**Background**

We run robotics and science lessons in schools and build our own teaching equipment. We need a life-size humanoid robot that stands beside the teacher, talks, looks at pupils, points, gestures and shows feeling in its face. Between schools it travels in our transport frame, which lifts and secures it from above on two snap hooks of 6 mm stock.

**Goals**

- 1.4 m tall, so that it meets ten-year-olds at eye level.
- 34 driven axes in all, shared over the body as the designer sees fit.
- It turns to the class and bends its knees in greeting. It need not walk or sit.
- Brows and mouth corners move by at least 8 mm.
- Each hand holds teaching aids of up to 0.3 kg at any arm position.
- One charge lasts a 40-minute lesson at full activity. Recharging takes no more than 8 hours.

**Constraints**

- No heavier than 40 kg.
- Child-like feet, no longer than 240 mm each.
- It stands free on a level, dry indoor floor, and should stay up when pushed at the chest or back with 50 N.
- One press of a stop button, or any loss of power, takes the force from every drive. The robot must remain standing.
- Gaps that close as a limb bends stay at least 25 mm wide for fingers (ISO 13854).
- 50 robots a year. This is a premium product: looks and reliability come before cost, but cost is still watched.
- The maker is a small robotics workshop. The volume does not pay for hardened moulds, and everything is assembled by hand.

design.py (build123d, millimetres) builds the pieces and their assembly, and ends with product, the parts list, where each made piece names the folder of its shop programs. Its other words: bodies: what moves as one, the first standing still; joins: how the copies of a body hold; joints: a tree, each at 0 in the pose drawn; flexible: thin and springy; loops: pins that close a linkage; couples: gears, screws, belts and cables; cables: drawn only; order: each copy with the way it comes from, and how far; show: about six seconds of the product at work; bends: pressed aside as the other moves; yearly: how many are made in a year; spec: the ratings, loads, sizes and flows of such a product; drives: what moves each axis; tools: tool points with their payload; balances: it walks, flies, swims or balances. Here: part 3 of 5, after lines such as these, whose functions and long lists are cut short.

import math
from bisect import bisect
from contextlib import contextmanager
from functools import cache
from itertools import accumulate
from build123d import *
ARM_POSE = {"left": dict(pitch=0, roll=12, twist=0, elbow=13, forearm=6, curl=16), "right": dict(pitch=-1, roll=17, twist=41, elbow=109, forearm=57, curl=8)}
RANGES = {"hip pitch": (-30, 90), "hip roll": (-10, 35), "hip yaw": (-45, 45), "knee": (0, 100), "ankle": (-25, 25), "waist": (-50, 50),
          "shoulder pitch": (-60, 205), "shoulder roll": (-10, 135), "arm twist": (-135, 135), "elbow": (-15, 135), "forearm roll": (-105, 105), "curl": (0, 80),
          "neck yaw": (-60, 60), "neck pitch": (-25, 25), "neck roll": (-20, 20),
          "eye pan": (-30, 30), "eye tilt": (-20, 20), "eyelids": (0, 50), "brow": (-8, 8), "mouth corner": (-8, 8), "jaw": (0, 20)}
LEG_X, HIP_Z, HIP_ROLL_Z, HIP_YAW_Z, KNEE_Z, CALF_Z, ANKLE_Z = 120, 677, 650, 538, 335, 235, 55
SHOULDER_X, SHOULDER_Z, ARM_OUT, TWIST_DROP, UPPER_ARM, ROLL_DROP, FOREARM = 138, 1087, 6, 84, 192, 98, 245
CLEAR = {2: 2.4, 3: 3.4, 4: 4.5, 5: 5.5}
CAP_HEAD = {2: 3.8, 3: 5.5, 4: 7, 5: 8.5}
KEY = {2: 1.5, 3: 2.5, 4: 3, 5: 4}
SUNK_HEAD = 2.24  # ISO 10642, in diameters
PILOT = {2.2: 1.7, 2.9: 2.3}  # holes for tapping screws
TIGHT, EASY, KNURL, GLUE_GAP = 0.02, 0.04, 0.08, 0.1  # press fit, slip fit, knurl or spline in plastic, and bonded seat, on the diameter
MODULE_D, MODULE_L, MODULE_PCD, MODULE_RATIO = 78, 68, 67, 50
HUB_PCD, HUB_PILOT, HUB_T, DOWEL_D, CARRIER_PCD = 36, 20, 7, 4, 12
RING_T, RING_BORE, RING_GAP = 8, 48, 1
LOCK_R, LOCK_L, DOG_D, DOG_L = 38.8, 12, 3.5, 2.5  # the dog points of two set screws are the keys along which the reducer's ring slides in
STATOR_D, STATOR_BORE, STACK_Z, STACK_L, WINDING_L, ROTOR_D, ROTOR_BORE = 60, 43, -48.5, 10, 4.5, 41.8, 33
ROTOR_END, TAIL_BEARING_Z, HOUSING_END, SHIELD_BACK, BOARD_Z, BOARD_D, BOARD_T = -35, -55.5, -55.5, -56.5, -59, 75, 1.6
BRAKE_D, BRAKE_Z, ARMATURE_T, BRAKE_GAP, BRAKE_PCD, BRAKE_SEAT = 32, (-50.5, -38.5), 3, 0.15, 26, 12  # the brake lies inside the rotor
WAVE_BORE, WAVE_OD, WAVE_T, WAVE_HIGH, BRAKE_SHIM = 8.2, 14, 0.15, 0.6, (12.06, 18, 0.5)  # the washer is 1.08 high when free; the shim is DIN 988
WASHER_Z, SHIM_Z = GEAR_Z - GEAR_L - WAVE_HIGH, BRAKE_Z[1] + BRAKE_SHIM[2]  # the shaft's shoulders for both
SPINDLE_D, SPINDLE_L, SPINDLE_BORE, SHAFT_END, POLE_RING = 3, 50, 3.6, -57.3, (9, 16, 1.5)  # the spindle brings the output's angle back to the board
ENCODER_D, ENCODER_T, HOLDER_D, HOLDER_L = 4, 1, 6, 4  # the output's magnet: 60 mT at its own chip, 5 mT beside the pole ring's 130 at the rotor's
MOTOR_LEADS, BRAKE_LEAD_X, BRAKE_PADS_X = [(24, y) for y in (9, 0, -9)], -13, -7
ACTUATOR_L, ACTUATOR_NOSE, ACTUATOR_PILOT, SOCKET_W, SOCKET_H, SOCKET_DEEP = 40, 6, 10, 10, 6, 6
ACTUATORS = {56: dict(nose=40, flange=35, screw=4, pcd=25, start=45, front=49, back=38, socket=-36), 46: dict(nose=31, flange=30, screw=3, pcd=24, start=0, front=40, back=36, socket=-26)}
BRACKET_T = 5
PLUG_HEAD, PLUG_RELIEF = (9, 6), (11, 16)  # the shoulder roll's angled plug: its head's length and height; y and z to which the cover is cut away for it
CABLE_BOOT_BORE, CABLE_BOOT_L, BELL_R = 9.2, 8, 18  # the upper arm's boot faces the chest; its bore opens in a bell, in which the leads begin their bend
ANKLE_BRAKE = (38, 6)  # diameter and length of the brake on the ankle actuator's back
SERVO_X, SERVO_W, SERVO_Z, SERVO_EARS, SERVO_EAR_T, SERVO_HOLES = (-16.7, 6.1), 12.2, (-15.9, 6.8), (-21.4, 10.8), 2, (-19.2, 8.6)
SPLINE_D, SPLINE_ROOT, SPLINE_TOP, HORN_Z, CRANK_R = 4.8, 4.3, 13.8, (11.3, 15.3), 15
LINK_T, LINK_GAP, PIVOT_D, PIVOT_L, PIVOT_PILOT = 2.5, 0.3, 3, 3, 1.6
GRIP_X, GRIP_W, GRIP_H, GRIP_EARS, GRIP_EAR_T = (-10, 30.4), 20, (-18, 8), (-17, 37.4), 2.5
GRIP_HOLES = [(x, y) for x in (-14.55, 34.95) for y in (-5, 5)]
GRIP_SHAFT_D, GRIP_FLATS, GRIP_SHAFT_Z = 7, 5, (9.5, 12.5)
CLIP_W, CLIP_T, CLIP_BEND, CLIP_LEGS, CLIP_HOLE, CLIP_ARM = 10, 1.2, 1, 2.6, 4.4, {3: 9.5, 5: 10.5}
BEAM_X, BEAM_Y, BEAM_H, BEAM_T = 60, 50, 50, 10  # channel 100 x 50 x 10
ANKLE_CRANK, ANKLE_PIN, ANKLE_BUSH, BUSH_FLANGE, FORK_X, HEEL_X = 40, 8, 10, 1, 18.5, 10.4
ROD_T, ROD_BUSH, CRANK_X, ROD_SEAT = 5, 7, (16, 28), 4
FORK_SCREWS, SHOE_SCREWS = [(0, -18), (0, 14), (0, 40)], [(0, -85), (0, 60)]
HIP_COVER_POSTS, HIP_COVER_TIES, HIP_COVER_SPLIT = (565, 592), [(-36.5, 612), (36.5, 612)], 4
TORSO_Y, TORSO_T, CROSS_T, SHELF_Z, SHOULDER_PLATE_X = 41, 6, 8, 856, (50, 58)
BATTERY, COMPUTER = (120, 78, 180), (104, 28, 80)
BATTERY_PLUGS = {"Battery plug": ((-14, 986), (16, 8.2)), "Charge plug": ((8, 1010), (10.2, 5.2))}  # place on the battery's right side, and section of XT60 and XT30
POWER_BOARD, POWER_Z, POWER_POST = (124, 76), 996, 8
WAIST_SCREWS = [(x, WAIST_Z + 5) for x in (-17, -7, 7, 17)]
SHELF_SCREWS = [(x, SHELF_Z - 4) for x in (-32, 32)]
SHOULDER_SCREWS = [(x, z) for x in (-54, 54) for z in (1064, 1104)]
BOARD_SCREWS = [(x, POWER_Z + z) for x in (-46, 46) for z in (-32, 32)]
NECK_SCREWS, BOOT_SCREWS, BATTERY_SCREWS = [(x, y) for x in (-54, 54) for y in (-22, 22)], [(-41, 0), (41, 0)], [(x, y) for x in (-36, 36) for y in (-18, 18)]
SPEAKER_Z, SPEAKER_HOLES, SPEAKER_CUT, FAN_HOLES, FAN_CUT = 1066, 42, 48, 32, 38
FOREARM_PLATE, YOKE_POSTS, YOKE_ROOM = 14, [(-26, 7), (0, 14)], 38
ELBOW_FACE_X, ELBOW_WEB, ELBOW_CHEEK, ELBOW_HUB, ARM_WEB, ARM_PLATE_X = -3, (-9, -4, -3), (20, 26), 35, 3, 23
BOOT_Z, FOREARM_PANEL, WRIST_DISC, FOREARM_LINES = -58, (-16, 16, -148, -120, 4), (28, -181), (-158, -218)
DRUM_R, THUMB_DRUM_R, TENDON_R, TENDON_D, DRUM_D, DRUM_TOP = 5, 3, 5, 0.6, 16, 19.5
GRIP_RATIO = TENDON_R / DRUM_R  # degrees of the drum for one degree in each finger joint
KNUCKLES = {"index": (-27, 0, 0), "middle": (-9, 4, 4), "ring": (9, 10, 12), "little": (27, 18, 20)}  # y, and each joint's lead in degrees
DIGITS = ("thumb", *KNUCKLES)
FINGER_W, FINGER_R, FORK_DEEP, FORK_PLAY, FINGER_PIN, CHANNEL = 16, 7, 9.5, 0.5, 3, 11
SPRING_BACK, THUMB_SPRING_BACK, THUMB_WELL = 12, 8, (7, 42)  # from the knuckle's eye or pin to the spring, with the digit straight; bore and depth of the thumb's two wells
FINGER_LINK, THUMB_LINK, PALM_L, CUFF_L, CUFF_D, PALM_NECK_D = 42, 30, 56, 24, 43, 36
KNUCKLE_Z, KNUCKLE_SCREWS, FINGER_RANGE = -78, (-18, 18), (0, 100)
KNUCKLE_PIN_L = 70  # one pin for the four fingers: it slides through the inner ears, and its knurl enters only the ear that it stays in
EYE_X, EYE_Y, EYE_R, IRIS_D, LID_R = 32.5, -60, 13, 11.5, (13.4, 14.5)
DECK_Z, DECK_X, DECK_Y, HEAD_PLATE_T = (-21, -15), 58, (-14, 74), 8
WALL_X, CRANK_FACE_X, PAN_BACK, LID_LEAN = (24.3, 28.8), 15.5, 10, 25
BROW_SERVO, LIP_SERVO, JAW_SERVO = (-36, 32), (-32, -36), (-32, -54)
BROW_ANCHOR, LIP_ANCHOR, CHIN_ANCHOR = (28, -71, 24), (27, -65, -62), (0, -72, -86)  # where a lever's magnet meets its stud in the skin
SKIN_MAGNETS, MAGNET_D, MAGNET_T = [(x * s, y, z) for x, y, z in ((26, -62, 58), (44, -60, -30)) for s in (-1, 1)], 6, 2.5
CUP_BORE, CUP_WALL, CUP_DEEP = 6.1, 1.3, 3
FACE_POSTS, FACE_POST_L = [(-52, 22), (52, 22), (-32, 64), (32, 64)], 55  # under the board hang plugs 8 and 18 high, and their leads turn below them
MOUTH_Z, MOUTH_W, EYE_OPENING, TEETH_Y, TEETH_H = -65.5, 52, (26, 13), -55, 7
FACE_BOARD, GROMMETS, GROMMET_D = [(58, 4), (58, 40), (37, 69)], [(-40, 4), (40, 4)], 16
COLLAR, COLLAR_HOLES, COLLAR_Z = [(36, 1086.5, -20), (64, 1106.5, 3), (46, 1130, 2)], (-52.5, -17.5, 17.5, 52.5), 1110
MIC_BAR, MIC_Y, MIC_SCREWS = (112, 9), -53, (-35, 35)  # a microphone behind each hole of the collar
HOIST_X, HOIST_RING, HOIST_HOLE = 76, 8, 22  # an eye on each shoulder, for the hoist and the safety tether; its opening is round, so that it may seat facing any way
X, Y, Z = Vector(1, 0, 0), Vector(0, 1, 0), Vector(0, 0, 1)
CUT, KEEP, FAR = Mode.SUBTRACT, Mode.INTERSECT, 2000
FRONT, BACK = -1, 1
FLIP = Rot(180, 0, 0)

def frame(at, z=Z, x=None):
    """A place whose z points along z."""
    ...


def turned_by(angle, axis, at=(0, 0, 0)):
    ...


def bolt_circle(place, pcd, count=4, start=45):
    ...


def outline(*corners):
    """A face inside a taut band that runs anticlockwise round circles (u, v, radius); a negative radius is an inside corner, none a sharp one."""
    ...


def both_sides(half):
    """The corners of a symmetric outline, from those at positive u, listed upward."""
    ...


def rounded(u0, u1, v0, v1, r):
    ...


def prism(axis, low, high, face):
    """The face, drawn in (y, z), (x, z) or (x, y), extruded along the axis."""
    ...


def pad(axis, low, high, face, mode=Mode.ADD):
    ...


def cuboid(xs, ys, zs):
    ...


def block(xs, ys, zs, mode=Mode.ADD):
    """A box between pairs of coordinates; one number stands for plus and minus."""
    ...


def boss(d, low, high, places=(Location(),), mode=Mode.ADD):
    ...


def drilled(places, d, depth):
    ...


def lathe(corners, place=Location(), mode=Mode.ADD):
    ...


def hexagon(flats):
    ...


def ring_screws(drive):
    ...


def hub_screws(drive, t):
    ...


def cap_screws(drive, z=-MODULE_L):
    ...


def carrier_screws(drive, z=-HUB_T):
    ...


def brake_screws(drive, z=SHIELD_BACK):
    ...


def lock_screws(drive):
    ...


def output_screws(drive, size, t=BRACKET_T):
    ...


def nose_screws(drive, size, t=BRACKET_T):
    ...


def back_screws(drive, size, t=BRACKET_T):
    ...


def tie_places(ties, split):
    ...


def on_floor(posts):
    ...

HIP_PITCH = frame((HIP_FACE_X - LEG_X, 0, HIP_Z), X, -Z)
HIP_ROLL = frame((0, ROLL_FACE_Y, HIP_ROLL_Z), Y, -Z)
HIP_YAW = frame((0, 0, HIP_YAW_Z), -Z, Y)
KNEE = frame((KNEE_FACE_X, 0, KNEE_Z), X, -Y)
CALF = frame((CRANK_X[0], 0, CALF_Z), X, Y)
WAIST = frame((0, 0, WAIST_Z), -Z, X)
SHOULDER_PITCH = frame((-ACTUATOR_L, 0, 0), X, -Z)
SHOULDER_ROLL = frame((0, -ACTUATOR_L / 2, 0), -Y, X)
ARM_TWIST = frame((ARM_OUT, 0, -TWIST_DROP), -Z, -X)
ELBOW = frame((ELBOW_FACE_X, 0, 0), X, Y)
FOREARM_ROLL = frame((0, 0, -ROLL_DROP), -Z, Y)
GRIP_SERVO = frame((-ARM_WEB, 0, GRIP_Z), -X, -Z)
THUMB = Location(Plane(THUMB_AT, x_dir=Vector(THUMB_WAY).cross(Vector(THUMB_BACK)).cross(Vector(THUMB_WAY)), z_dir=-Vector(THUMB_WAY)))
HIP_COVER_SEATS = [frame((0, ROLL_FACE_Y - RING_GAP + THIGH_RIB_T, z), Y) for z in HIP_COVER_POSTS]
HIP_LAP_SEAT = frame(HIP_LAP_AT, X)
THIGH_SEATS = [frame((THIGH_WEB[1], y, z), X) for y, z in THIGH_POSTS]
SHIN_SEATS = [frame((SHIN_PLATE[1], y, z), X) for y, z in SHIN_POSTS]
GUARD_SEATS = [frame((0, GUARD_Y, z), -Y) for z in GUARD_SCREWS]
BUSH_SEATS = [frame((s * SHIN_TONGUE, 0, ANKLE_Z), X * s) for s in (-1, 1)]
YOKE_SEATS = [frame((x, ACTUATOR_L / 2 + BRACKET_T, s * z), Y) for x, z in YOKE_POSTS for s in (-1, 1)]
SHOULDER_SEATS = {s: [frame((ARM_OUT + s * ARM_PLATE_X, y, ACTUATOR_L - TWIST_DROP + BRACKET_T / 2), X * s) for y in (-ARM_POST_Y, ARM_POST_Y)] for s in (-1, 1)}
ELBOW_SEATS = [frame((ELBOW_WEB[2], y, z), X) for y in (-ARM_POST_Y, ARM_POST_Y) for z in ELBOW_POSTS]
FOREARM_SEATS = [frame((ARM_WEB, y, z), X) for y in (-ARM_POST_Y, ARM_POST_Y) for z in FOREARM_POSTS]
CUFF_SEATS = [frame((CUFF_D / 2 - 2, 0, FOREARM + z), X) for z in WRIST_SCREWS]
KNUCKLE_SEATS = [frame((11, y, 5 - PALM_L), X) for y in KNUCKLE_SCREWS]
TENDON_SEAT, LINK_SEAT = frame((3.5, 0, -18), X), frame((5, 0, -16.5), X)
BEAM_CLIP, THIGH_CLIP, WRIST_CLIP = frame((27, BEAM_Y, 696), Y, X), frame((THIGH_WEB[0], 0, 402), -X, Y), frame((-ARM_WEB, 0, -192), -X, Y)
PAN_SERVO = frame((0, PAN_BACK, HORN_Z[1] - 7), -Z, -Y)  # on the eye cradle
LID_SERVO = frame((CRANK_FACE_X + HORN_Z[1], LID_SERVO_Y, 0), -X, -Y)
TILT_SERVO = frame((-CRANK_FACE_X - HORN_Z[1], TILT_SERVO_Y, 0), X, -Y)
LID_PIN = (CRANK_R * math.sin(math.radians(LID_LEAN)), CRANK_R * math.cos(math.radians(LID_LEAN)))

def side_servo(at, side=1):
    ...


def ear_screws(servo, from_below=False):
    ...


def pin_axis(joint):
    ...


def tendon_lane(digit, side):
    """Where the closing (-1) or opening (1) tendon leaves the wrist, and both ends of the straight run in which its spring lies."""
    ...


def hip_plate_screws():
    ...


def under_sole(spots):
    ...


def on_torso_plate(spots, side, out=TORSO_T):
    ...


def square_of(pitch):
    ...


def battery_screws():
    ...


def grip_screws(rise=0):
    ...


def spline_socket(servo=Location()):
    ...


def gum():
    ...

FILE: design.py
def make_eye_cradle():
    top, crank_x = HORN_Z[1] - 7 - SERVO_EAR_T, CRANK_FACE_X - LINK_T - 2 * LINK_GAP
    with BuildPart() as part:
        pad("x", -10.7, 10.7, outline((0, 0, 3.5), (6, -2), (32, -2), (32, top), (-3.5, top)))
        pad("x", -crank_x, 4 - crank_x, outline((0, CRANK_R, 2.8), (-3, 4.6), (5, 4.6)))
        block(EYE_X, (17, 23), 2)
        for s in (-1, 1):
            pad("z", -2, 2, outline((s * EYE_X, 0, 3.2), (s * EYE_X, 20, 3)))
        block(SERVO_W / 2 + 0.25, (PAN_BACK - SERVO_X[1] - 0.25, PAN_BACK - SERVO_X[0] + 0.25), 10, CUT)
        block(SERVO_W / 2 + 0.25, 5, (-5, 1.4), CUT)
        boss(2.2, -11, 11, [frame((0, 0, 0), X), Pos(-EYE_X, 0), Pos(EYE_X, 0)], CUT)
        boss(PIVOT_PILOT, -15, 0, [frame((0, 0, CRANK_R), X)], CUT)
        boss(PILOT[2.2], 0, 12, [PAN_SERVO * Pos(x, 0) for x in SERVO_HOLES], CUT)
    return part.part


def make_tie_bar():
    back = PAN_BACK + CRANK_R
    eyes = [(-EYE_X, CRANK_R), (0, back), (EYE_X, CRANK_R)]
    with BuildPart() as part:
        for end in eyes[::2]:
            pad("z", 0, LINK_T, outline((*end, 3), (0, back, 3)))
        boss(PIVOT_D + 0.2, 0, LINK_T, [Pos(x, y) for x, y in eyes], CUT)
    return part.part


def make_eyelids():
    def ahead(r, angle):
        return -r * math.cos(math.radians(angle)), r * math.sin(math.radians(angle))

    balls = [frame((s * EYE_X, 0, 0), -Y + Z * -0.7, X) for s in (-1, 1)]
    with BuildPart() as part:
        add([p * Solid.make_sphere(LID_R[1]) for p in balls])
        pad("x", -EYE_X - 12, EYE_X + 12, outline((0, 0), ahead(30, 85), ahead(30, 22)), KEEP)
        pad("x", -20, 20, outline(ahead(10.8, 29), ahead(10.8, 46), ahead(13, 46), ahead(13, 29)))
        for s in (-1, 1):
            pad("x", *sorted((s * CRANK_FACE_X, s * 21.5)), outline((0, 0, 3), ahead(13.4, 48), ahead(13.4, 27)))
        pad("x", CRANK_FACE_X, CRANK_FACE_X + 4, outline((0, 0, 3), (*LID_PIN, 2.8)))
        add([p * Solid.make_sphere(LID_R[0]) for p in balls], mode=CUT)
        boss(2.2, -25, 25, [frame((0, 0, 0), X)], CUT)
        boss(PIVOT_PILOT, 0, 4, [frame((CRANK_FACE_X, *LID_PIN), X)], CUT)
    return part.part


def make_servo_crank():
    with BuildPart() as part:
        pad("z", *HORN_Z, outline((0, 0, 4), (CRANK_R, 0, 2.8)))
        spline_socket()
        boss(PIVOT_PILOT, *HORN_Z, [Pos(CRANK_R, 0)], CUT)
    return part.part


def make_face_link(length):
    with BuildPart() as part:
        pad("z", 0, LINK_T, outline((0, 0, 3), (length, 0, 3)))
        boss(PIVOT_D + 0.2, 0, LINK_T, [Pos(0, 0), Pos(length, 0)], CUT)
    return part.part


def magnet_cup(anchor):
    r = CUP_BORE / 2
    lathe([(0, MAGNET_T), (r, MAGNET_T), (r, -CUP_DEEP, 0.3), (r + CUP_WALL, -CUP_DEEP), (r + CUP_WALL, MAGNET_T + 2, 1), (0, MAGNET_T + 2)], frame(anchor, Y))


def make_skin_lever(servo, knee, anchor):
    x = WALL_X[1] + sum(HORN_Z) / 2
    stations = [(Vector(x, *knee) + Y * 2, 5), (Vector(x, *knee) - Y, 5), (Vector(anchor) + Y * (MAGNET_T + 1), 5)]
    with BuildPart() as part:
        pad("x", x - 2, x + 2, outline((*servo, 4), (*knee, 3)))
        add(Solid.make_loft([frame(at, -Y) * Wire.make_circle(d / 2) for at, d in stations], ruled=True))
        magnet_cup(anchor)
        spline_socket(side_servo(servo))
    return part.part


def other_cheek(piece):
    with BuildPart() as part:
        add(piece.mirror(Plane.YZ))
    return part.part


def make_jaw():
    x, knee, shelf = WALL_X[1] + sum(HORN_Z) / 2, (-37, -62), MOUTH_Z - TEETH_H - 1
    chin = (0, CHIN_ANCHOR[1] + 6, CHIN_ANCHOR[2])
    bow = both_sides([(x - 1, *knee), (36, -44, -69), (21, -58, -81), (5, *chin[1:])])
    with BuildPart() as part:
        for s in (-1, 1):
            pad("x", s * x - 2, s * x + 2, outline((*JAW_SERVO, 4), (*knee, 3.4)))
        add(Solid.make_loft([Plane.YZ.offset(u) * Pos(v, w) * Wire.make_circle(3) for u, v, w in bow], ruled=True))
        magnet_cup(CHIN_ANCHOR)
        boss(3.6, 0, shelf - chin[2] - 1, [Pos(*chin)])
        pad("z", shelf - 2.5, shelf, gum())
        spline_socket(side_servo(JAW_SERVO))
        boss(3.2, 0, 20, [side_servo(JAW_SERVO, -1)], CUT)
    return part.part


def make_dental_arch():
    with BuildPart() as part:
        add(Rot(0, 0, -138) * Solid.revolve(Plane.XZ * outline((15, 0), (20, 0), (20, TEETH_H), (18, TEETH_H)), 96, Axis.Z))
        add([Rot(0, 0, -90 + 16 * k) * cuboid((19.4, 21), 0.3, (1.5, 10)) for k in range(-2, 3)], mode=CUT)
    return part.part


def make_face_board():
    with BuildPart() as part:
        pad("z", 0, BOARD_T, outline(*both_sides(FACE_BOARD)))
        boss(3.2, 0, BOARD_T, [Pos(x, y) for x, y in FACE_POSTS], CUT)
    return part.part


def make_power_board():
    with BuildPart() as part:
        block(POWER_BOARD[0] / 2, POWER_BOARD[1] / 2, (0, BOARD_T))
        boss(3.2, 0, BOARD_T, [Pos(x, z - POWER_Z) for x, z in BOARD_SCREWS], CUT)
    return part.part


# ---------------------------------------------------------------- bought units
def actuator_socket(size):
    return frame((size / 2, 0, ACTUATORS[size]["socket"]), X, Z)


def case_threads(size):
    return nose_screws(Location(), size, 0) + back_screws(Location(), size, 0)


def plug_shape(width=SOCKET_W, height=SOCKET_H):
    w, h = width / 2, height / 2
    return outline((-h, -w), (h - 1.5, -w), (h, 1.5 - w), (h, w - 1.5), (h - 1.5, w), (-h, w))


def make_actuator_case(size):
    nose, flange, pilot = (ACTUATORS[size]["nose"] - 0.1) / 2, ACTUATORS[size]["flange"] / 2 + 0.1, (ACTUATOR_PILOT - 0.06) / 2
    with BuildPart() as part:
        lathe([(0, -10), (flange, -10), (flange, -1.5), (nose, -1.5), (nose, -ACTUATOR_NOSE), (size / 2, -ACTUATOR_NOSE, 0.5), (size / 2, -ACTUATOR_L, 2.5), (pilot, -ACTUATOR_L), (pilot, -ACTUATOR_L - 2, 0.5), (0, -ACTUATOR_L - 2)])
        drilled(case_threads(size), 3, 8)
        add(actuator_socket(size) * prism("z", -SOCKET_DEEP, 1, plug_shape()), mode=CUT)
    return part.part


def make_braked_case():
    r, end = ANKLE_BRAKE[0] / 2, -ACTUATOR_L - ANKLE_BRAKE[1]
    with BuildPart() as part:
        add(make_actuator_case(56))
        boss(3, -8, 0, back_screws(Location(), 56, 0))
        lathe([(0, end), (r, end, 2), (r, -ACTUATOR_L), (0, -ACTUATOR_L)])
    return part.part


def make_actuator_output(size):
    flange, pilot = ACTUATORS[size]["flange"] / 2, (ACTUATOR_PILOT - 0.06) / 2
    with BuildPart() as part:
        lathe([(0, -9.9), (flange, -9.9), (flange, 0, 0.4), (pilot, 0), (pilot, 2, 0.5), (0, 2)])
        drilled(output_screws(Location(), size, 0), ACTUATORS[size]["screw"], 8.5)
    return part.part


def make_bus_plug():
    with BuildPart() as part:
        pad("z", -SOCKET_DEEP, -0.5, plug_shape())
    return part.part


def make_angled_plug():
    """Its two leads leave toward the actuator's back."""
    with BuildPart() as part:
        pad("z", -SOCKET_DEEP, 0.2, plug_shape())
        pad("y", -SOCKET_W / 2, SOCKET_W / 2, outline((SOCKET_H / 2 - PLUG_HEAD[0], 0.2), (SOCKET_H / 2, 0.2), (SOCKET_H / 2 - 2, PLUG_HEAD[1] - 2, 2), (SOCKET_H / 2 - PLUG_HEAD[0], PLUG_HEAD[1])))
    return part.part


def make_cable_boot():
    with BuildPart() as part:
        with BuildSketch(Plane.XZ):
            with BuildLine():
                bell = JernArc((CABLE_BOOT_BORE / 2, 0), (0, 1), BELL_R, -math.degrees(math.asin(CABLE_BOOT_L / BELL_R)))
                Polyline(bell @ 0, (CABLE_BOOT_BORE / 2, -4.5), (7.5, -4.5), (7.5, -3.2), (6, -3.2), (6, 0), (12, 0), (10.5, 4), (7, CABLE_BOOT_L), bell @ 1)
            make_face()
        revolve()
    return part.part


def make_grommet():
    r, (low, top) = GROMMET_D / 2, DECK_Z
    with BuildPart() as part:
        lathe([(r - 2, low - 2), (r - 0.5, low - 2), (r + 0.6, low), (r, low), (r, top), (r + 2, top), (r + 2, top + 1.5, 0.6), (r - 2, top + 1.5)])
    return part.part


def make_cable_clip(d):
    r, b, end = d / 2 + CLIP_T / 2, CLIP_BEND + CLIP_T / 2, CLIP_ARM[d] + CLIP_W / 2  # to the middle of the band: the loop, the upper leg's bend
    zl, zu = r + CLIP_T / 2, CLIP_LEGS - CLIP_T / 2
    fall = math.asin((zl - zu - b) / (r + b))
    xb, deg = (r + b) * math.cos(fall), math.degrees(fall)
    with BuildPart() as band:
        with BuildLine(Plane.XZ) as path:
            Line((end, CLIP_T / 2), (0, CLIP_T / 2))
            CenterArc((0, zl), r, -90, -270 - deg)
            CenterArc((xb, zu + b), b, 180 - deg, 90 + deg)
            Line((xb, zu), (end, zu))
        with BuildSketch(Plane(origin=(end, 0, CLIP_T / 2), x_dir=(0, 1, 0), z_dir=(-1, 0, 0))):
            Rectangle(CLIP_W, CLIP_T)
        sweep(path=path.line)
        with Locations((CLIP_ARM[d], 0)):
            Cylinder(CLIP_HOLE / 2, 10, mode=CUT)
        fillet(band.edges().filter_by(Axis.Z).group_by(Axis.X)[-1], 0.4 * CLIP_W)
    return band.part


def make_servo_case():
    with BuildPart() as part:
        pad("z", *SERVO_Z, rounded(*SERVO_X, -SERVO_W / 2, SERVO_W / 2, 0.8))
        pad("z", 0, SERVO_EAR_T, rounded(*SERVO_EARS, -SERVO_W / 2, SERVO_W / 2, 1))
        boss(11.6, SERVO_Z[1], SPLINE_TOP - 3)
        boss(SPLINE_D + 0.1, SPLINE_TOP - 7, SPLINE_TOP, mode=CUT)
        drilled(ear_screws(Location()), 2.3, SERVO_EAR_T)
    return part.part


def make_servo_output():
    with BuildPart() as part:
        boss(SPLINE_D, SPLINE_TOP - 6.9, HORN_Z[0] - 0.2)
        boss(SPLINE_ROOT, HORN_Z[0] - 0.2, SPLINE_TOP)  # its teeth, 4.8 over the tips, bite 0.3 into the horn
        drilled([Pos(0, 0, SPLINE_TOP)], 2, 5)
    return part.part


def make_grip_case():
    with BuildPart() as part:
        pad("z", *GRIP_H, rounded(*GRIP_X, -GRIP_W / 2, GRIP_W / 2, 1.5))
        pad("z", 0, GRIP_EAR_T, rounded(*GRIP_EARS, -GRIP_W / 2, GRIP_W / 2, 2))
        boss(GRIP_SHAFT_D + 0.1, 0, GRIP_H[1], mode=CUT)
        for x, y in GRIP_HOLES:
            pad("z", 0, GRIP_EAR_T, outline((x - 0.6, y, 1.6), (x + 0.6, y, 1.6)), CUT)  # it slides on these slots to draw the tendons tight
    return part.part


def make_grip_output():
    low, top = GRIP_SHAFT_Z
    with BuildPart() as part:
        lathe([(0, 0.1), (GRIP_SHAFT_D / 2, 0.1), (GRIP_SHAFT_D / 2, top, 0.3), (0, top)])
        for s in (-1, 1):
            block((s * GRIP_FLATS / 2, s * GRIP_SHAFT_D), GRIP_SHAFT_D, (low - 0.3, top), CUT)
        drilled([Pos(0, 0, top)], 3, 6)
    return part.part


def battery_socket(plug):
    return frame((-BATTERY[0] / 2, *BATTERY_PLUGS[plug][0]), -X)


def make_battery_plug(plug):
    with BuildPart() as part:
        pad("z", -SOCKET_DEEP, 8, plug_shape(*BATTERY_PLUGS[plug][1]))
    return part.part


def make_battery():
    with BuildPart() as part:
        pad("z", 0, BATTERY[2], rounded(-BATTERY[0] / 2, BATTERY[0] / 2, -BATTERY[1] / 2, BATTERY[1] / 2, 10))
        boss(4, 0, 10, [Pos(x, y) for x, y in BATTERY_SCREWS], CUT)
        add([Pos(0, 0, -SHELF_Z) * battery_socket(plug) * prism("z", -SOCKET_DEEP, 1, plug_shape(*section)) for plug, (_, section) in BATTERY_PLUGS.items()], mode=CUT)
    return part.part


def make_computer():
    w, t, h = COMPUTER
    with BuildPart() as part:
        pad("z", 0, 2, rounded(-w / 2, w / 2, -h / 2, h / 2, 4))
        pad("z", 2, t, rounded(-40, 40, -h / 2, h / 2, 3))
        add([cuboid((x, x + 3), h, (t - 8, t)) for x in range(-34, 34, 6)], mode=CUT)
        boss(CLEAR[3], 0, 2, [Pos(x, z - POWER_Z) for x, z in BOARD_SCREWS], CUT)
    return part.part


def make_loudspeaker():
    with BuildPart() as part:
        pad("z", 0, 2, rounded(-26, 26, -26, 26, 5))
        lathe([(0, 0), (23.5, 0), (14, -18), (20, -18), (20, -32), (0, -32)])
        lathe([(0, 2), (0, -4), (6, -7), (21, 2)], mode=CUT)
        boss(CLEAR[3], 0, 2, bolt_circle(Location(), SPEAKER_HOLES * math.sqrt(2)), CUT)
    return part.part


def make_fan():
    with BuildPart() as part:
        pad("z", 0, 10, rounded(-20, 20, -20, 20, 3))
        boss(37.4, 0, 10, mode=CUT)
        boss(21, 0, 9)
        add([p * Rot(40, 0, 0) * cuboid(5, 4, 0.4) for p in bolt_circle(Pos(0, 0, 5), 28.4, 7)])  # blades
        boss(3.5, 0, 10, bolt_circle(Location(), FAN_HOLES * math.sqrt(2)), CUT)
    return part.part


def make_stop_body():
    with BuildPart() as part:
        lathe([(0, -28), (7.2, -28), (7.2, -10), (8, -10), (8, 0), (10, 0), (10, 5, 0.5), (0, 5)])
    return part.part


def make_stop_head():
    with BuildPart() as part:
        lathe([(0, 5), (6, 5), (6, 13), (15, 13, 1), (15, 27, 5), (0, 27)])
    return part.part


def make_charge_socket():
    with BuildPart() as part:
        lathe([(0, -12), (6, -12), (8, -2.5), (9.5, -2.5), (9.5, 0), (8, 0), (8, 11.5, 0.5), (6.6, 11.5), (6.6, 2), (0, 2)])
        boss(2, 2, 9, [Pos(s * 3.8, 0) for s in (-1, 1)])
    return part.part


def make_panel_nut():
    with BuildPart() as part:
        pad("z", 0, 3, hexagon(19))
        boss(16, 0, 3, mode=CUT)
    return part.part


def make_rocker_switch():
    with BuildPart() as part:
        block(9.5, 6.35, (-11, 0))
        block(3.9, 2.4, (-17, -11))
        block(10.5, 7.5, (0, 2))
        pad("y", -5, 5, outline((-8.3, 2), (8.3, 2), (8.3, 5), (-8.3, 3)))
        pad("y", -2, 2, outline(*both_sides([(9.5, -7), (10, -2.1)])))
    return part.part


def make_microphone_bar():
    w, h = (size / 2 for size in MIC_BAR)
    with BuildPart() as part:
        pad("z", 0, BOARD_T, rounded(-w, w, -h, h, 2))
        boss(4, BOARD_T, 2.8, [Pos(x, 0) for x in COLLAR_HOLES])
        boss(1, 0, BOARD_T, [Pos(x, 0) for x in COLLAR_HOLES], CUT)
        boss(2.4, 0, BOARD_T, [Pos(x, 0) for x in MIC_SCREWS], CUT)
    return part.part


# ---------------------------------------------------------------- standard parts
def make_pin(d, length, edge=0.3):
    with BuildPart() as part:
        lathe([(0, 0), (d / 2, 0, edge), (d / 2, length, edge), (0, length)])
    return part.part


def make_screw(kind, m, length):
    r = m / 2
    head = {"Cap": lambda: [(r, 0), (CAP_HEAD[m] / 2, 0), (CAP_HEAD[m] / 2, m, m / 10), (0, m)],
            "Button": lambda: [(r, 0), (0.95 * m, 0), (0.95 * m, 0.55 * m, 0.4 * m), (0, 0.55 * m)],
            "Sunk": lambda: [(r, r - SUNK_HEAD * r), (SUNK_HEAD * r, 0), (0, 0)],
            "Tapping": lambda: [(r, 0), (0.95 * m, 0), (0.95 * m, 0.83 * m, 0.3 * m), (0, 0.83 * m)]}[kind]()
    with BuildPart() as part:
        lathe([(0, -length), (r, -length, m * (0.35 if kind == "Tapping" else 0.1)), *head])
        pad("z", head[-1][1] - 0.4 * m, head[-1][1], hexagon(KEY[m] if kind == "Cap" else 0.6 * m), CUT)
    return part.part


def make_wave_washer():
    wave, turns = (WAVE_HIGH - WAVE_T) / 2, [math.radians(a) for a in range(0, 360, 10)]
    rims = [Edge.make_spline([(d / 2 * math.cos(a), d / 2 * math.sin(a), wave + wave * math.cos(3 * a)) for a in turns], periodic=True) for d in (WAVE_BORE, WAVE_OD)]
    with BuildPart() as part:
        extrude(Face.make_surface_from_curves(*rims), amount=WAVE_T, dir=Z)
    return part.part


def make_shim(bore, outside, t):
    with BuildPart() as part:
        boss(outside, 0, t)
        boss(bore, 0, t, mode=CUT)
    return part.part


def make_set_screw(m, length):
    with BuildPart() as part:
        lathe([(0, -length), (DOG_D / 2, -length, 0.3), (DOG_D / 2, DOG_L - length), (m / 2, DOG_L - length, 0.5), (m / 2, 0), (0, 0)])
        pad("z", -3, 0, hexagon(m / 2), CUT)
    return part.part


def make_eye_screw():
    with BuildPart() as part:
        lathe([(0, -BRACKET_T), (2.5, -BRACKET_T, 0.5), (2.5, 0), (5, 0), (5, 2), (1.8, 5), (0, 5)])
        with Locations(frame((0, 0, HOIST_RING + 5), X)):
            Torus(HOIST_RING, 2)
    return part.part


def make_flanged_bush():
    bore, outside = (ANKLE_PIN + TIGHT) / 2, (ANKLE_BUSH + EASY) / 2
    with BuildPart() as part:
        lathe([(bore, -6.5), (outside, -6.5, 0.4), (outside, 0), (7.5, 0), (7.5, BUSH_FLANGE), (bore, BUSH_FLANGE, 0.5)])
    return part.part


def make_shoulder_screw(d, length, m, thread, head, height):
    with BuildPart() as part:
        lathe([(0, -thread), (m / 2, -thread, m / 10), (m / 2, 0), (d / 2, 0), (d / 2, length), (head / 2, length), (head / 2, length + height, 0.3), (0, length + height)])
        pad("z", length + height / 2, length + height, hexagon(d / 2), CUT)
    return part.part


def make_standoff(length):
    with BuildPart() as part:
        pad("z", 0, length, hexagon(5.5))
        boss(3, -6, 0)
        drilled([Pos(0, 0, length)], 3, 5.5)
    return part.part


# ---------------------------------------------------------------- putting it together
COPIES, BODIES, LINKS, STEPS = {}, {}, {}, [[]]
JOINTS, JOINS, COUPLES, LOOPS, DRIVES, TOOLS, CABLES = [], [], [], [], [], [], []
ANCHORS, BENDS = [], []
HANDED = {"Hip bracket", "Arm bracket", "Hip cover front", "Hip cover back", "Thigh cover front", "Thigh cover back", "Shin cover front", "Shin cover back", "Hip trim", "Yoke cover top", "Yoke cover bottom",
          "Shoulder cover front", "Shoulder cover back", "Elbow cover front", "Elbow cover back", "Forearm cover front", "Forearm cover back", "Palm"}
RATINGS = {"module": dict(rated=22, peak=55, speed=210),  # 0.5 N m at 5.5 A, 1.25 N m at 14 A, 1750 rpm at 24 V; gearing 88% efficient; the brake holds 23 N m
           56: dict(rated=9, peak=27, speed=210), 46: dict(rated=3, peak=8, speed=390), "servo": dict(rated=0.15, peak=0.45, speed=500),
           "grip": dict(rated=0.8, peak=1.2, speed=300)}  # 6.3 N at the straight fingers' tips, 13 N round a handle; it gives way at the peak that is set in it
ARM_PEAK = 18  # N m: the current limit that is set in the arms' actuators


class Link:
    """A body. Places on it are given as for the left side; a right link mirrors them."""

    def __init__(self, name, place=Location(), side=""):
        self.name, self.place, self.pivot, self.side = name, place, place, side
        BODIES.setdefault(name, [])
        LINKS.setdefault(name, self)

    def at(self, place):
        place = self.place * place
        if self.side != "right":
            return place
        p = Plane(place)
        origin, x, z = (Vector(-v.X, v.Y, v.Z) for v in (p.origin, p.x_dir, p.z_dir))
        return Location(Plane(origin, x, z))

    def point(self, at):
        return [round(v, 3) for v in self.at(Pos(*at)).position]

    def way(self, way):
        return [round(v, 6) for v in self.at(Pos(*way)).position - self.at(Location()).position]

    def axis(self, axis):
        return self.way(-axis if self.side == "right" else axis)

    def called(self, name):
        return f"{self.side} {name}".strip()

    def copy(self, piece, place=Location()):
        if piece in HANDED:
            piece = f"{self.side} {piece}".capitalize()
        COPIES.setdefault(piece, []).append(self.at(place))
        BODIES[self.name].append(f"{piece}-{len(COPIES[piece])}")
        return BODIES[self.name][-1]

    def step(self, names, way, travel):
        STEPS[-1].append({"put": names, **({} if way is None else {"path": [self.way(w) for w in way]} if isinstance(way, list) else {"from": self.way(way), "travel": travel})})
        return names

    def put(self, piece, way=None, travel=80, place=Location(), join=None):
        name = self.step([self.copy(piece, place)], way, travel)[0]
        if join:
            JOINS.append([name, *join])
        return name

    def screws(self, piece, places, travel=30):
        return self.step([self.copy(piece, p) for p in places], out_of(places[0]), travel)

    def hinge(self, joint, body, at, axis, angle=0, span=None, origin=(0, 0, 0)):
        pivot = self.place * turned_by(angle, axis, at)
        link = Link(self.called(body), pivot * Pos(*origin), self.side)
        link.pivot, link.joint, span = pivot, self.called(joint), span or RANGES.get(joint)
        JOINTS.append({"name": link.joint, "type": "hinge", "on": self.name, "moves": link.name, "at": self.point(at), "axis": self.axis(axis), **({"range": [span[0] - angle, span[1] - angle]} if span else {})})
        return link

    def turned(self, place):
        """A place on the link before, as it turns with this one."""
        return self.place.inverse() * self.pivot * place

    def loop(self, other, at, axis):
        LOOPS.append({"between": [self.name, other.name], "at": self.point(at), "axis": self.axis(axis)})

    @contextmanager
    def group(self, name, way, travel=100):
        STEPS.append([])
        yield
        steps = STEPS.pop()
        STEPS[-1].append({"group": self.called(name), "steps": steps})
        self.step(["@" + self.called(name)], way, travel)


def out_of(place):
    return Plane(place).z_dir


def spot(place, x=0, y=0, z=0):
    return tuple((place * Pos(x, y, z)).position)


def fit_module(joint, case, output, drive, way, clock=0):
    """Builds a joint module aside, and brings it in from way; clock turns its plug bay."""
    out, tail = out_of(drive), drive * Rot(0, 0, clock)
    rotor = case.hinge(joint + " rotor", joint + " rotor", spot(drive, z=TAIL_BEARING_Z + 2.5), out)
    unmirrored, rear = Link(case.name), case.at(tail)
    with case.group(joint + " module", way):
        housing = case.put("Joint housing", place=drive)
        for place in lock_screws(case.at(drive)):
            unmirrored.screws("Set screw M5x12", [place], 15)
        case.step([case.copy("Roller bearing outer ring", drive), output.copy("Roller bearing inner ring", drive)], out, 20)
        with case.group(joint + " hub set", out, 60):
            hub = output.put("Output hub", place=drive)
            output.put("Hub dowel", out, 15, drive * Pos(HUB_PCD / 2, 0, -6), (hub, "press"))
            spindle = output.put("Encoder spindle", -out, 15, drive * Pos(0, 0, SHAFT_END + ENCODER_T), (hub, "press"))
        ring, carrier, eccentric = case.step([case.copy("Gear ring", drive), output.copy("Gear carrier", drive), rotor.copy("Gear eccentric", drive)], -out, 60)
        JOINS.append([ring, housing, "glue"])
        output.screws("Cap screw M3x16", carrier_screws(drive))
        stator = case.put("Motor stator", -out, 40, drive, (housing, "glue"))
        with case.group(joint + " rotor set", -out, 50):
            shaft = rotor.put("Rotor shaft", place=drive)
            rotor.put("Brake shim", -out, 30, drive * Pos(0, 0, BRAKE_Z[1]))
            rotor.put("Brake armature", -out, 30, drive * Pos(0, 0, BRAKE_Z[1] - ARMATURE_T), (shaft, "glue"))
            magnets = rotor.put("Motor rotor", -out, 30, drive * Pos(0, 0, ROTOR_END - STACK_L - 4), (shaft, "glue"))
            rotor.put("Wave washer", out, 15, drive * Pos(0, 0, WASHER_Z))
        with case.group(joint + " shield set", -out, 25):
            case.put("End shield", place=tail)
            seat = drive * Pos(0, 0, TAIL_BEARING_Z)
            case.step([case.copy("Tail bearing outer ring", seat), rotor.copy("Tail bearing inner ring", seat)], out, 15)
            case.put("Brake body", out, 15, tail)
            case.screws("Sunk screw M3x10", brake_screws(tail))
        rotor.put("Pole ring", -out, 10, drive * Pos(0, 0, SHAFT_END), (shaft, "glue"))
        holder = output.put("Magnet holder", -out, 10, drive * Pos(0, 0, SHAFT_END), (spindle, "glue"))
        output.put("Encoder magnet", -out, 10, drive * Pos(0, 0, SHAFT_END), (holder, "glue"))
        case.put("Driver board", -out, 20, tail * Pos(0, 0, BOARD_Z) * FLIP)
        case.put("Joint cap", -out, 20, tail)
        case.screws("Sunk screw M3x20", cap_screws(drive))
    for x, y in MOTOR_LEADS:
        cable(3, [(unmirrored, spot(rear, x, y, z)) for z in (STACK_Z - WINDING_L, BOARD_Z)], "red plastic")
    brake_lead = [(BRAKE_LEAD_X, BRAKE_Z[0]), (BRAKE_LEAD_X, SHIELD_BACK + 1.5), (BRAKE_LEAD_X + 2.4, SHIELD_BACK - 1.3), (BRAKE_PADS_X, BOARD_Z + 0.4)]
    cable(1, [(unmirrored, spot(rear, x, 0, z)) for x, z in brake_lead], "blue plastic")
    COUPLES.append({"follows": rotor.joint, "drive": case.called(joint), "ratio": -MODULE_RATIO, "between": [eccentric, carrier], "unit": True})
    DRIVES.append({"joint": case.called(joint), "by": [stator, magnets], **RATINGS["module"], "brake": True})


def fit_actuator(size, case, output, drive, way, travel=60, name=None, plug="Bus plug", **limits):
    name = name or f"Actuator {size}"
    pair = case.step([case.copy(name + " case", drive), output.copy(name + " output", output.turned(drive))], way, travel)
    socket = drive * actuator_socket(size)
    case.put(plug, out_of(socket), 8, socket, (pair[0], "press"))  # plugged in and latched
    DRIVES.append({"joint": output.joint, "by": pair, **RATINGS[size], **limits})


def fit_servo(case, output, place, from_below=False):
    pair = case.step([case.copy("Servo case", place), output.copy("Servo output", output.turned(place))], out_of(place) * (-1 if from_below else 1), 35)
    case.screws("Tapping screw 2.2x6.5", ear_screws(place, from_below))
    DRIVES.append({"joint": output.joint, "by": pair, **RATINGS["servo"]})
    return pair[1]


def fit_horn(link, piece, servo, spline, place=Location(), way=None):
    horn = link.put(piece, way or out_of(servo), 6, place, (spline, "press"))
    link.screws("Cap screw M2x5", [servo * Pos(0, 0, HORN_Z[1])], 8)
    return horn


def fit_clip(link, d, place):
    link.put(f"Cable clip {d}", out_of(place), 15, place * Pos(CLIP_ARM[d], 0) * Rot(0, 0, 180))
    link.screws("Button screw M4x8", [place * Pos(0, 0, CLIP_LEGS)], 15)


def fit_halves(link, cover, seats, ties=(), back=Y):
    link.put(cover + " front", -Y, 120)
    if back:
        link.put(cover + " back", back, 120)
    for row in seats:
        link.screws("Cap screw M3x8", on_floor(row), 60)
    if ties:
        link.screws("Tapping screw 2.9x9.5", on_floor(ties), 90)

def fit_leg(side):
    hips = Link("pelvis", Pos(LEG_X, 0, 0), side)
    hip = hips.hinge("hip pitch", "hip", spot(HIP_PITCH, z=-12), -X)
    upper = hip.hinge("hip roll", "upper thigh", spot(HIP_ROLL, z=-12), -Y)
    thigh = upper.hinge("hip yaw", "thigh", spot(HIP_YAW, z=-12), Z)
    shin = thigh.hinge("knee", "shin", spot(KNEE, z=-12), X)
    crank = shin.hinge("ankle", "ankle crank", spot(CALF), X)
    rod = crank.hinge("ankle rod", "ankle rod", (HEEL_X + 3, ANKLE_CRANK, CALF_Z), X)
    foot = shin.hinge("ankle pivot", "foot", (0, 0, ANKLE_Z), X)
    rod.loop(foot, (HEEL_X + 3, ANKLE_CRANK, ANKLE_Z), X)
    upright = Rot(0, 0, 180 * (side == "right"))  # pieces that both legs share, toes forward
    with hips.group("hip drive", X):
        hips.put("Hip plate")
        fit_module("hip pitch", hips, hip, HIP_PITCH, -X, -120)
        hips.screws("Sunk screw M4x16", ring_screws(HIP_PITCH))
    hips.screws("Sunk screw M5x20", hip_plate_screws())
    fit_clip(Link("pelvis", side=side), 5, BEAM_CLIP)
    hip.put("Hip bracket", X)
    hip.screws("Sunk screw M5x14", hub_screws(HIP_PITCH, RING_T))
    with upper.group("hip block", -Y, 120):
        upper.put("Thigh bracket", place=upright)
        for joint, output, drive in (("hip yaw", thigh, HIP_YAW), ("hip roll", hip, HIP_ROLL)):
            fit_module(joint, upper, output, drive, -out_of(drive))
            upper.screws("Sunk screw M4x16", ring_screws(drive))
        fit_halves(upper, "Hip cover", [HIP_COVER_SEATS], tie_places(HIP_COVER_TIES, HIP_COVER_SPLIT))
        upper.screws("Tapping screw 2.2x6.5", [HIP_LAP_SEAT], 15)
    hip.screws("Sunk screw M5x14", hub_screws(HIP_ROLL, RING_T))
    thigh.put("Thigh spar", -Z, 30)
    thigh.screws("Cap screw M5x14", hub_screws(HIP_YAW, RING_T))
    fit_module("knee", thigh, shin, KNEE, -X)
    thigh.screws("Sunk screw M4x16", ring_screws(KNEE))
    fit_clip(thigh, 5, THIGH_CLIP)
    with shin.group("lower leg", X):
        spar = shin.put("Shin spar")
        for seat in BUSH_SEATS:
            shin.put("Ankle bush", out_of(seat), 30, seat, (spar, "press"))
        fit_actuator(56, shin, crank, CALF, -X, name="Ankle actuator", brake=True)
        shin.screws("Sunk screw M3x10", nose_screws(CALF, 56))
        crank.put("Ankle crank", X, 20, CALF)
        crank.screws("Sunk screw M4x20", output_screws(CALF, 56, CRANK_X[1] - CRANK_X[0]))
        with foot.group("foot set", -Z, 50):
            sole = foot.put("Sole", place=upright)
            fork = foot.put("Ankle fork", Z, 30, upright)
            foot.screws("Sunk screw M5x16", under_sole(FORK_SCREWS))
            foot.put("Shoe", Z, 80, upright)
            foot.screws("Tapping screw 2.9x16", under_sole(SHOE_SCREWS))
            foot.put("Tread", -Z, 20, upright, (sole, "glue"))
        foot.put("Ankle pin", X, 50, frame((-18, 0, ANKLE_Z), X), (fork, "press"))
        with rod.group("rod set", Y, 40):
            eyes = [frame((HEEL_X + 0.3, ANKLE_CRANK, z), X, Z) for z in (ANKLE_Z, CALF_Z)]
            bar = rod.put("Ankle rod", place=eyes[0])
            for eye in eyes:
                rod.put("Rod bush", X, 10, eye, (bar, "press"))
        crank.screws("Rod screw", [frame((CRANK_X[0] + ROD_SEAT, ANKLE_CRANK, CALF_Z), -X)], 50)
        foot.screws("Rod screw", [frame((HEEL_X - ROD_SEAT, ANKLE_CRANK, ANKLE_Z), X)])
    shin.put("Ankle guard", -Y, 60, upright)
    shin.screws("Cap screw M3x8", on_floor(GUARD_SEATS))
    fit_halves(thigh, "Thigh cover", [THIGH_SEATS])
    fit_halves(shin, "Shin cover", [SHIN_SEATS], back=[Y * 18, X * 0.85, Y * 100])


def fit_torso(pelvis):
    torso = pelvis.hinge("waist", "torso", spot(WAIST, z=-12), Z)
    with torso.group("waist drive", Z):
        torso.put("Waist plate")
        fit_module("waist", torso, pelvis, WAIST, Z)
        torso.screws("Sunk screw M4x16", ring_screws(WAIST))
    pelvis.screws("Sunk screw M5x16", hub_screws(WAIST, BEAM_T))
    torso.put("Back plate", Y)
    torso.screws("Button screw M4x16", on_torso_plate(WAIST_SCREWS, BACK))
    with torso.group("battery set", -Y):
        torso.put("Battery shelf")
        torso.put("Battery", Z, 20, Pos(0, 0, SHELF_Z))
        torso.screws("Button screw M4x16", battery_screws())
    torso.screws("Button screw M4x16", on_torso_plate(SHELF_SCREWS, BACK))
    for side, screws in (("left", SHOULDER_SCREWS[2:]), ("right", SHOULDER_SCREWS[:2])):
        chest = Link("torso", Pos(SHOULDER_X, 0, SHOULDER_Z), side)
        shoulder = chest.hinge("shoulder pitch", "shoulder", spot(SHOULDER_PITCH), -X, ARM_POSE[side]["pitch"])
        with chest.group("shoulder drive", X):
            chest.put("Shoulder plate", place=Pos(-SHOULDER_X, 0, -SHOULDER_Z))
            fit_actuator(56, chest, shoulder, SHOULDER_PITCH, X, peak=ARM_PEAK)
            chest.screws("Cap screw M3x14", back_screws(SHOULDER_PITCH, 56, CROSS_T))
        torso.screws("Button screw M4x16", on_torso_plate(screws, BACK))
    torso.put("Front plate", -Y)
    torso.screws("Button screw M4x16", on_torso_plate(WAIST_SCREWS + SHELF_SCREWS + SHOULDER_SCREWS, FRONT))
    torso.screws("Board standoff", on_torso_plate(BOARD_SCREWS, FRONT))
    torso.put("Power board", -Y, 30, on_torso_plate([(0, POWER_Z)], FRONT, TORSO_T + POWER_POST)[0])
    torso.screws("Cap screw M3x6", on_torso_plate(BOARD_SCREWS, FRONT, TORSO_T + POWER_POST + BOARD_T))
    for plug in BATTERY_PLUGS:
        torso.put(plug, -X, 10, battery_socket(plug), ("Battery-1", "press"))  # held by its spring contacts
    torso.put("Loudspeaker", -Y, 50, on_torso_plate([(0, SPEAKER_Z)], FRONT)[0])
    torso.screws("Cap screw M3x8", on_torso_plate(square_of(SPEAKER_HOLES), FRONT, TORSO_T + 2))
    torso.put("Computer", Y, 30, on_torso_plate([(0, POWER_Z)], BACK)[0])
    torso.screws("Cap screw M3x8", on_torso_plate(BOARD_SCREWS, BACK, TORSO_T + 2))
    torso.put("Fan", Y, 30, on_torso_plate([(0, SPEAKER_Z)], BACK)[0])
    torso.screws("Cap screw M3x16", on_torso_plate(square_of(FAN_HOLES), BACK, TORSO_T + 10))
    return torso


def spring_place(side, digit, s):
    """The lower hook of a tendon's spring, which goes along with the tendon as the digit curls."""
    _, top, low = tendon_lane(digit, s)
    curl = ARM_POSE[side]["curl"]
    back, angle = (THUMB_SPRING_BACK, curl * THUMB_DRUM_R / DRUM_R) if digit == "thumb" else (SPRING_BACK, curl + KNUCKLES[digit][1])
    drawn = TENDON_R * math.radians(angle if s < 0 else FINGER_RANGE[1] - angle)
    return Location(Plane(low, z_dir=top - low)) * Pos(0, 0, back + drawn)


def fit_springs(hand, digit):
    """Each hangs in its tendon, by both hooks."""
    for s in (-1, 1):
        place = spring_place(hand.side, digit, s)
        hand.put("Tendon spring", -out_of(place), 50, place)


def fit_finger(hand, name, joint, first, second, angles):
    """Two links on pins: the first follows the drum through its tendons, and the tip follows the first through the crossed cords."""
    base, link = Link(hand.name, hand.place * joint, hand.side), THUMB_LINK if name == "thumb" else FINGER_LINK
    near = base.hinge(name + " knuckle", name + " link", (0, 0, 0), Y, angles[0], FINGER_RANGE)
    far = near.hinge(name + " joint", name + " tip", (0, 0, -link), Y, angles[1], FINGER_RANGE, (0, 0, -link))
    with near.group(name + " set", -Z, 30):
        fork = near.put(first)
        far.put(second, -Z, 30)
        near.put("Finger pin", -Y, 18, frame((0, -FINGER_W / 2, -link), Y), (fork, "press"))
        near.screws("Tapping screw 2.2x6.5", [LINK_SEAT], 12)
        far.screws("Tapping screw 2.2x6.5", [TENDON_SEAT], 12)
    COUPLES.append({"follows": near.joint, "drive": hand.called("grip"), "ratio": (THUMB_DRUM_R if name == "thumb" else DRUM_R) / TENDON_R, "cable": True})
    COUPLES.append({"follows": far.joint, "drive": near.joint, "ratio": 1, "cable": True})


def fit_arm(side):
    pose, shoulder = ARM_POSE[side], LINKS[side + " shoulder"]
    upper = shoulder.hinge("shoulder roll", "upper arm", spot(SHOULDER_ROLL), -Y, pose["roll"])
    JOINTS[-1]["after"] = {shoulder.joint: 110}  # a hanging arm meets the hip; it swings inward once it is raised
    lower = upper.hinge("arm twist", "lower arm", spot(ARM_TWIST), Z, pose["twist"], origin=(ARM_OUT, 0, -UPPER_ARM))
    elbow = lower.hinge("elbow", "elbow link", spot(ELBOW), -X, pose["elbow"])
    forearm = elbow.hinge("forearm roll", "forearm", spot(FOREARM_ROLL), Z, pose["forearm"])
    drum = forearm.hinge("grip", "drum", spot(GRIP_SERVO, z=10), -X, span=[round((v - pose["curl"]) * GRIP_RATIO) for v in RANGES["curl"]])
    hand = Link(forearm.name, forearm.place * Pos(0, 0, -FOREARM), side)
    shoulder.put("Shoulder yoke", X, place=Rot(180 * (side == "right"), 0, 0))
    shoulder.screws("Sunk screw M4x12", output_screws(SHOULDER_PITCH, 56))
    fit_actuator(56, shoulder, upper, SHOULDER_ROLL, -Y, plug="Angled bus plug", peak=ARM_PEAK)
    shoulder.screws("Sunk screw M3x12", back_screws(SHOULDER_ROLL, 56))
    shoulder.put("Yoke cover top", Z)
    shoulder.put("Yoke cover bottom", -Z)
    shoulder.screws("Cap screw M3x6", on_floor(YOKE_SEATS))
    with upper.group("twist drive", -Y):
        upper.put("Arm bracket")
        fit_actuator(46, upper, lower, ARM_TWIST, -Z)
        upper.screws("Cap screw M3x12", back_screws(ARM_TWIST, 46))
        upper.put("Shoulder cover back", Y)
    upper.screws("Sunk screw M4x12", output_screws(SHOULDER_ROLL, 56))
    lower.put("Elbow spar", -Z, 30)
    lower.screws("Cap screw M3x12", output_screws(lower.turned(ARM_TWIST), 46), 20)
    fit_actuator(56, lower, elbow, ELBOW, -X, 20, peak=ARM_PEAK)
    lower.screws("Sunk screw M3x10", nose_screws(ELBOW, 56))
    fit_halves(lower, "Elbow cover", [ELBOW_SEATS])
    with elbow.group("forearm drive", X):
        elbow.put("Forearm spar")
        fit_actuator(56, elbow, forearm, FOREARM_ROLL, -Z, peak=ARM_PEAK)
        elbow.screws("Cap screw M3x20", back_screws(FOREARM_ROLL, 56, FOREARM_PLATE), 90)
        elbow.put("Elbow hub", -X, 30, ELBOW)
    elbow.screws("Sunk screw M4x35", output_screws(ELBOW, 56, ELBOW_CHEEK[1] - ELBOW_FACE_X))
    forearm.put("Wrist spar", -Z, 30)
    forearm.screws("Cap screw M4x12", output_screws(FOREARM_ROLL, 56), 160)
    fit_clip(forearm, 3, WRIST_CLIP)
    servo = forearm.step([forearm.copy("Grip servo case", GRIP_SERVO), drum.copy("Grip servo output", GRIP_SERVO)], -X, 25)
    DRIVES.append({"joint": drum.joint, "by": servo, **RATINGS["grip"]})
    forearm.screws("Cap screw M3x8", grip_screws(GRIP_EAR_T), 20)
    drum.put("Tendon drum", -X, 10, GRIP_SERVO)
    drum.screws("Button screw M3x12", [GRIP_SERVO * Pos(0, 0, DRUM_TOP)], 15)
    with hand.group("hand", -Z, 50):
        palm = hand.put("Palm")
        for name in DIGITS:
            fit_springs(hand, name)
        with hand.group("fingers", -Z, 30):
            knuckles = hand.put("Knuckle block")
            for name in ("middle", "ring", "index", "little"):
                y, *leads = KNUCKLES[name]
                fit_finger(hand, name, Pos(0, y, KNUCKLE_Z), "Finger link", "Finger tip", [pose["curl"] + lead for lead in leads])
            hand.put("Knuckle pin", Y, KNUCKLE_PIN_L + 5, frame((0, -KNUCKLE_PIN_L / 2, KNUCKLE_Z), Y), (knuckles, "press"))
        hand.screws("Tapping screw 2.9x9.5", KNUCKLE_SEATS)
        fit_finger(hand, "thumb", THUMB, "Thumb link", "Thumb tip", [pose["curl"] * THUMB_DRUM_R / DRUM_R] * 2)
        hand.put("Finger pin", -out_of(pin_axis(THUMB)), 18, pin_axis(THUMB) * Pos(0, 0, -FINGER_W / 2), (palm, "press"))
        hand.put("Wrist cuff", Z, 30)
    hand.screws("Cap screw M3x22", CUFF_SEATS)
    TOOLS.append({"on": palm, "at": hand.point((-20, 0, -70)), "payload_kg": 0.3})
    upper.put("Cable boot", -Y, 45, frame((ARM_OUT - 29.5, 0, BOOT_Z), -X))
    fit_halves(upper, "Shoulder cover", SHOULDER_SEATS.values(), back=None)
    fit_halves(forearm, "Forearm cover", [FOREARM_SEATS])


def fit_anchor(link, lever, at):
    """A magnet on the floor of its cup; its stud comes with the skin."""
    ANCHORS.append((link, at, link.put("Skin magnet", -Y, 30, frame(at, Y), (lever, "glue"))))


def fit_face(head):
    """Eyes, lids, brows, mouth corners and jaw on their frame."""
    eyes, link_x = Link(head.name, head.place * Pos(0, EYE_Y, 0)), CRANK_FACE_X - LINK_GAP - LINK_T
    face_frame = head.put("Face frame")
    head.put("Dental arch", -Z, 15, Pos(0, TEETH_Y, MOUTH_Z + TEETH_H + 1) * Rot(0, 180, 0), (face_frame, "glue"))
    cradle = eyes.hinge("cradle pivot", "eye cradle", (0, 0, 0), X)
    pan = cradle.hinge("eye pan", "pan crank", (0, PAN_BACK, -2), Z)
    bar = pan.hinge("tie bar", "tie bar", (0, PAN_BACK + CRANK_R, -8.5), Z)
    with eyes.group("eye set", [Z * 17, Y * -60]):
        cradle.put("Eye cradle")
        fit_horn(pan, "Servo crank", PAN_SERVO, fit_servo(cradle, pan, PAN_SERVO, True), PAN_SERVO * Rot(0, 0, 180))
        balls = [(cradle.hinge(name + " eye", name + " eye", (x, 0, 0), Z, origin=(x, 0, 0)), x) for name, x in (("left", EYE_X), ("right", -EYE_X))]
        for eye, x in balls:
            ball = eye.put("Eyeball", -Y, 30)
            eye.put("Eye pin", Z, 30, Pos(0, 0, -10), (ball, "glue"))
            eye.put("Eye camera", -Y, 15, join=(ball, "glue"))
            bar.loop(eye, (x, CRANK_R, -8.5), Z)
        bar.put("Tie bar", -Z, 15, Pos(0, 0, -7 - LINK_GAP - LINK_T))
        pan.screws("Pivot screw", [Pos(0, PAN_BACK + CRANK_R, -7) * FLIP])
        for eye, _ in balls:
            eye.screws("Pivot screw", [Pos(0, CRANK_R, -7) * FLIP])
    lids = eyes.hinge("lid pivot", "lids", (0, 0, 0), X)
    for joint, name, servo, driven, (dy, dz), s in (("eyelids", "lid", LID_SERVO, lids, LID_PIN, 1), ("eye tilt", "tilt", TILT_SERVO, cradle, (0, CRANK_R), -1)):
        crank = head.hinge(joint, name + " crank", spot(servo, z=10), X)
        rod = crank.hinge(name + " link", name + " link", (s * (link_x + 1), servo.position.Y + dy, dz), X)
        rod.loop(driven, (s * (link_x + 1), EYE_Y + dy, dz), X)
        fit_horn(crank, "Servo crank", servo, fit_servo(head, crank, servo, True), frame(servo.position, out_of(servo), Vector(0, dy, dz)))
        place = frame((s * link_x, EYE_Y + dy, dz), X * s, Y)
        if driven is lids:
            with head.group("lid set", [Vector(0, -3, 4), Vector(0, -90, 0)]):
                lids.put("Eyelids")
                rod.put("Lid link", -X, 10, place)
                lids.screws("Pivot screw", [frame((CRANK_FACE_X, dy, dz), -X)], 10)
            for side in (-1, 1):
                eyes.put("Lid pin", [X * (-13.1 * side), Y * -30], place=frame((8.1 * side, 0, 0), X * side), join=(face_frame, "press"))
        else:
            rod.put("Tilt link", Y, 100, place)
            cradle.screws("Pivot screw", [frame((LINK_GAP - link_x, dy, dz), -X)], 8)
        crank.screws("Pivot screw", [frame((s * CRANK_FACE_X, servo.position.Y + dy, dz), X * -s)], 10)
    for side, s in (("left", 1), ("right", -1)):
        for joint, lever, at, (x, y, z) in (("brow", "brow lever", BROW_SERVO, BROW_ANCHOR), ("mouth corner", "lip lever", LIP_SERVO, LIP_ANCHOR)):
            servo = side_servo(at, s)
            link = head.hinge(f"{side} {joint}", f"{side} {lever}", spot(servo, z=10), -X, span=RANGES[joint])
            fit_anchor(link, fit_horn(link, link.name.capitalize(), servo, fit_servo(head, link, servo)), (s * x, y, z))
    servo = side_servo(JAW_SERVO)
    jaw = head.hinge("jaw", "jaw", spot(servo, z=10), X)
    bone = fit_horn(jaw, "Jaw", servo, fit_servo(head, jaw, servo), way=[X * 3, Z * -40])
    head.put("Jaw pin", -X, 25, side_servo(JAW_SERVO, -1), (face_frame, "press"))
    jaw.put("Dental arch", -Y, 25, Pos(0, TEETH_Y, MOUTH_Z - TEETH_H - 1), (bone, "glue"))
    fit_anchor(jaw, bone, CHIN_ANCHOR)
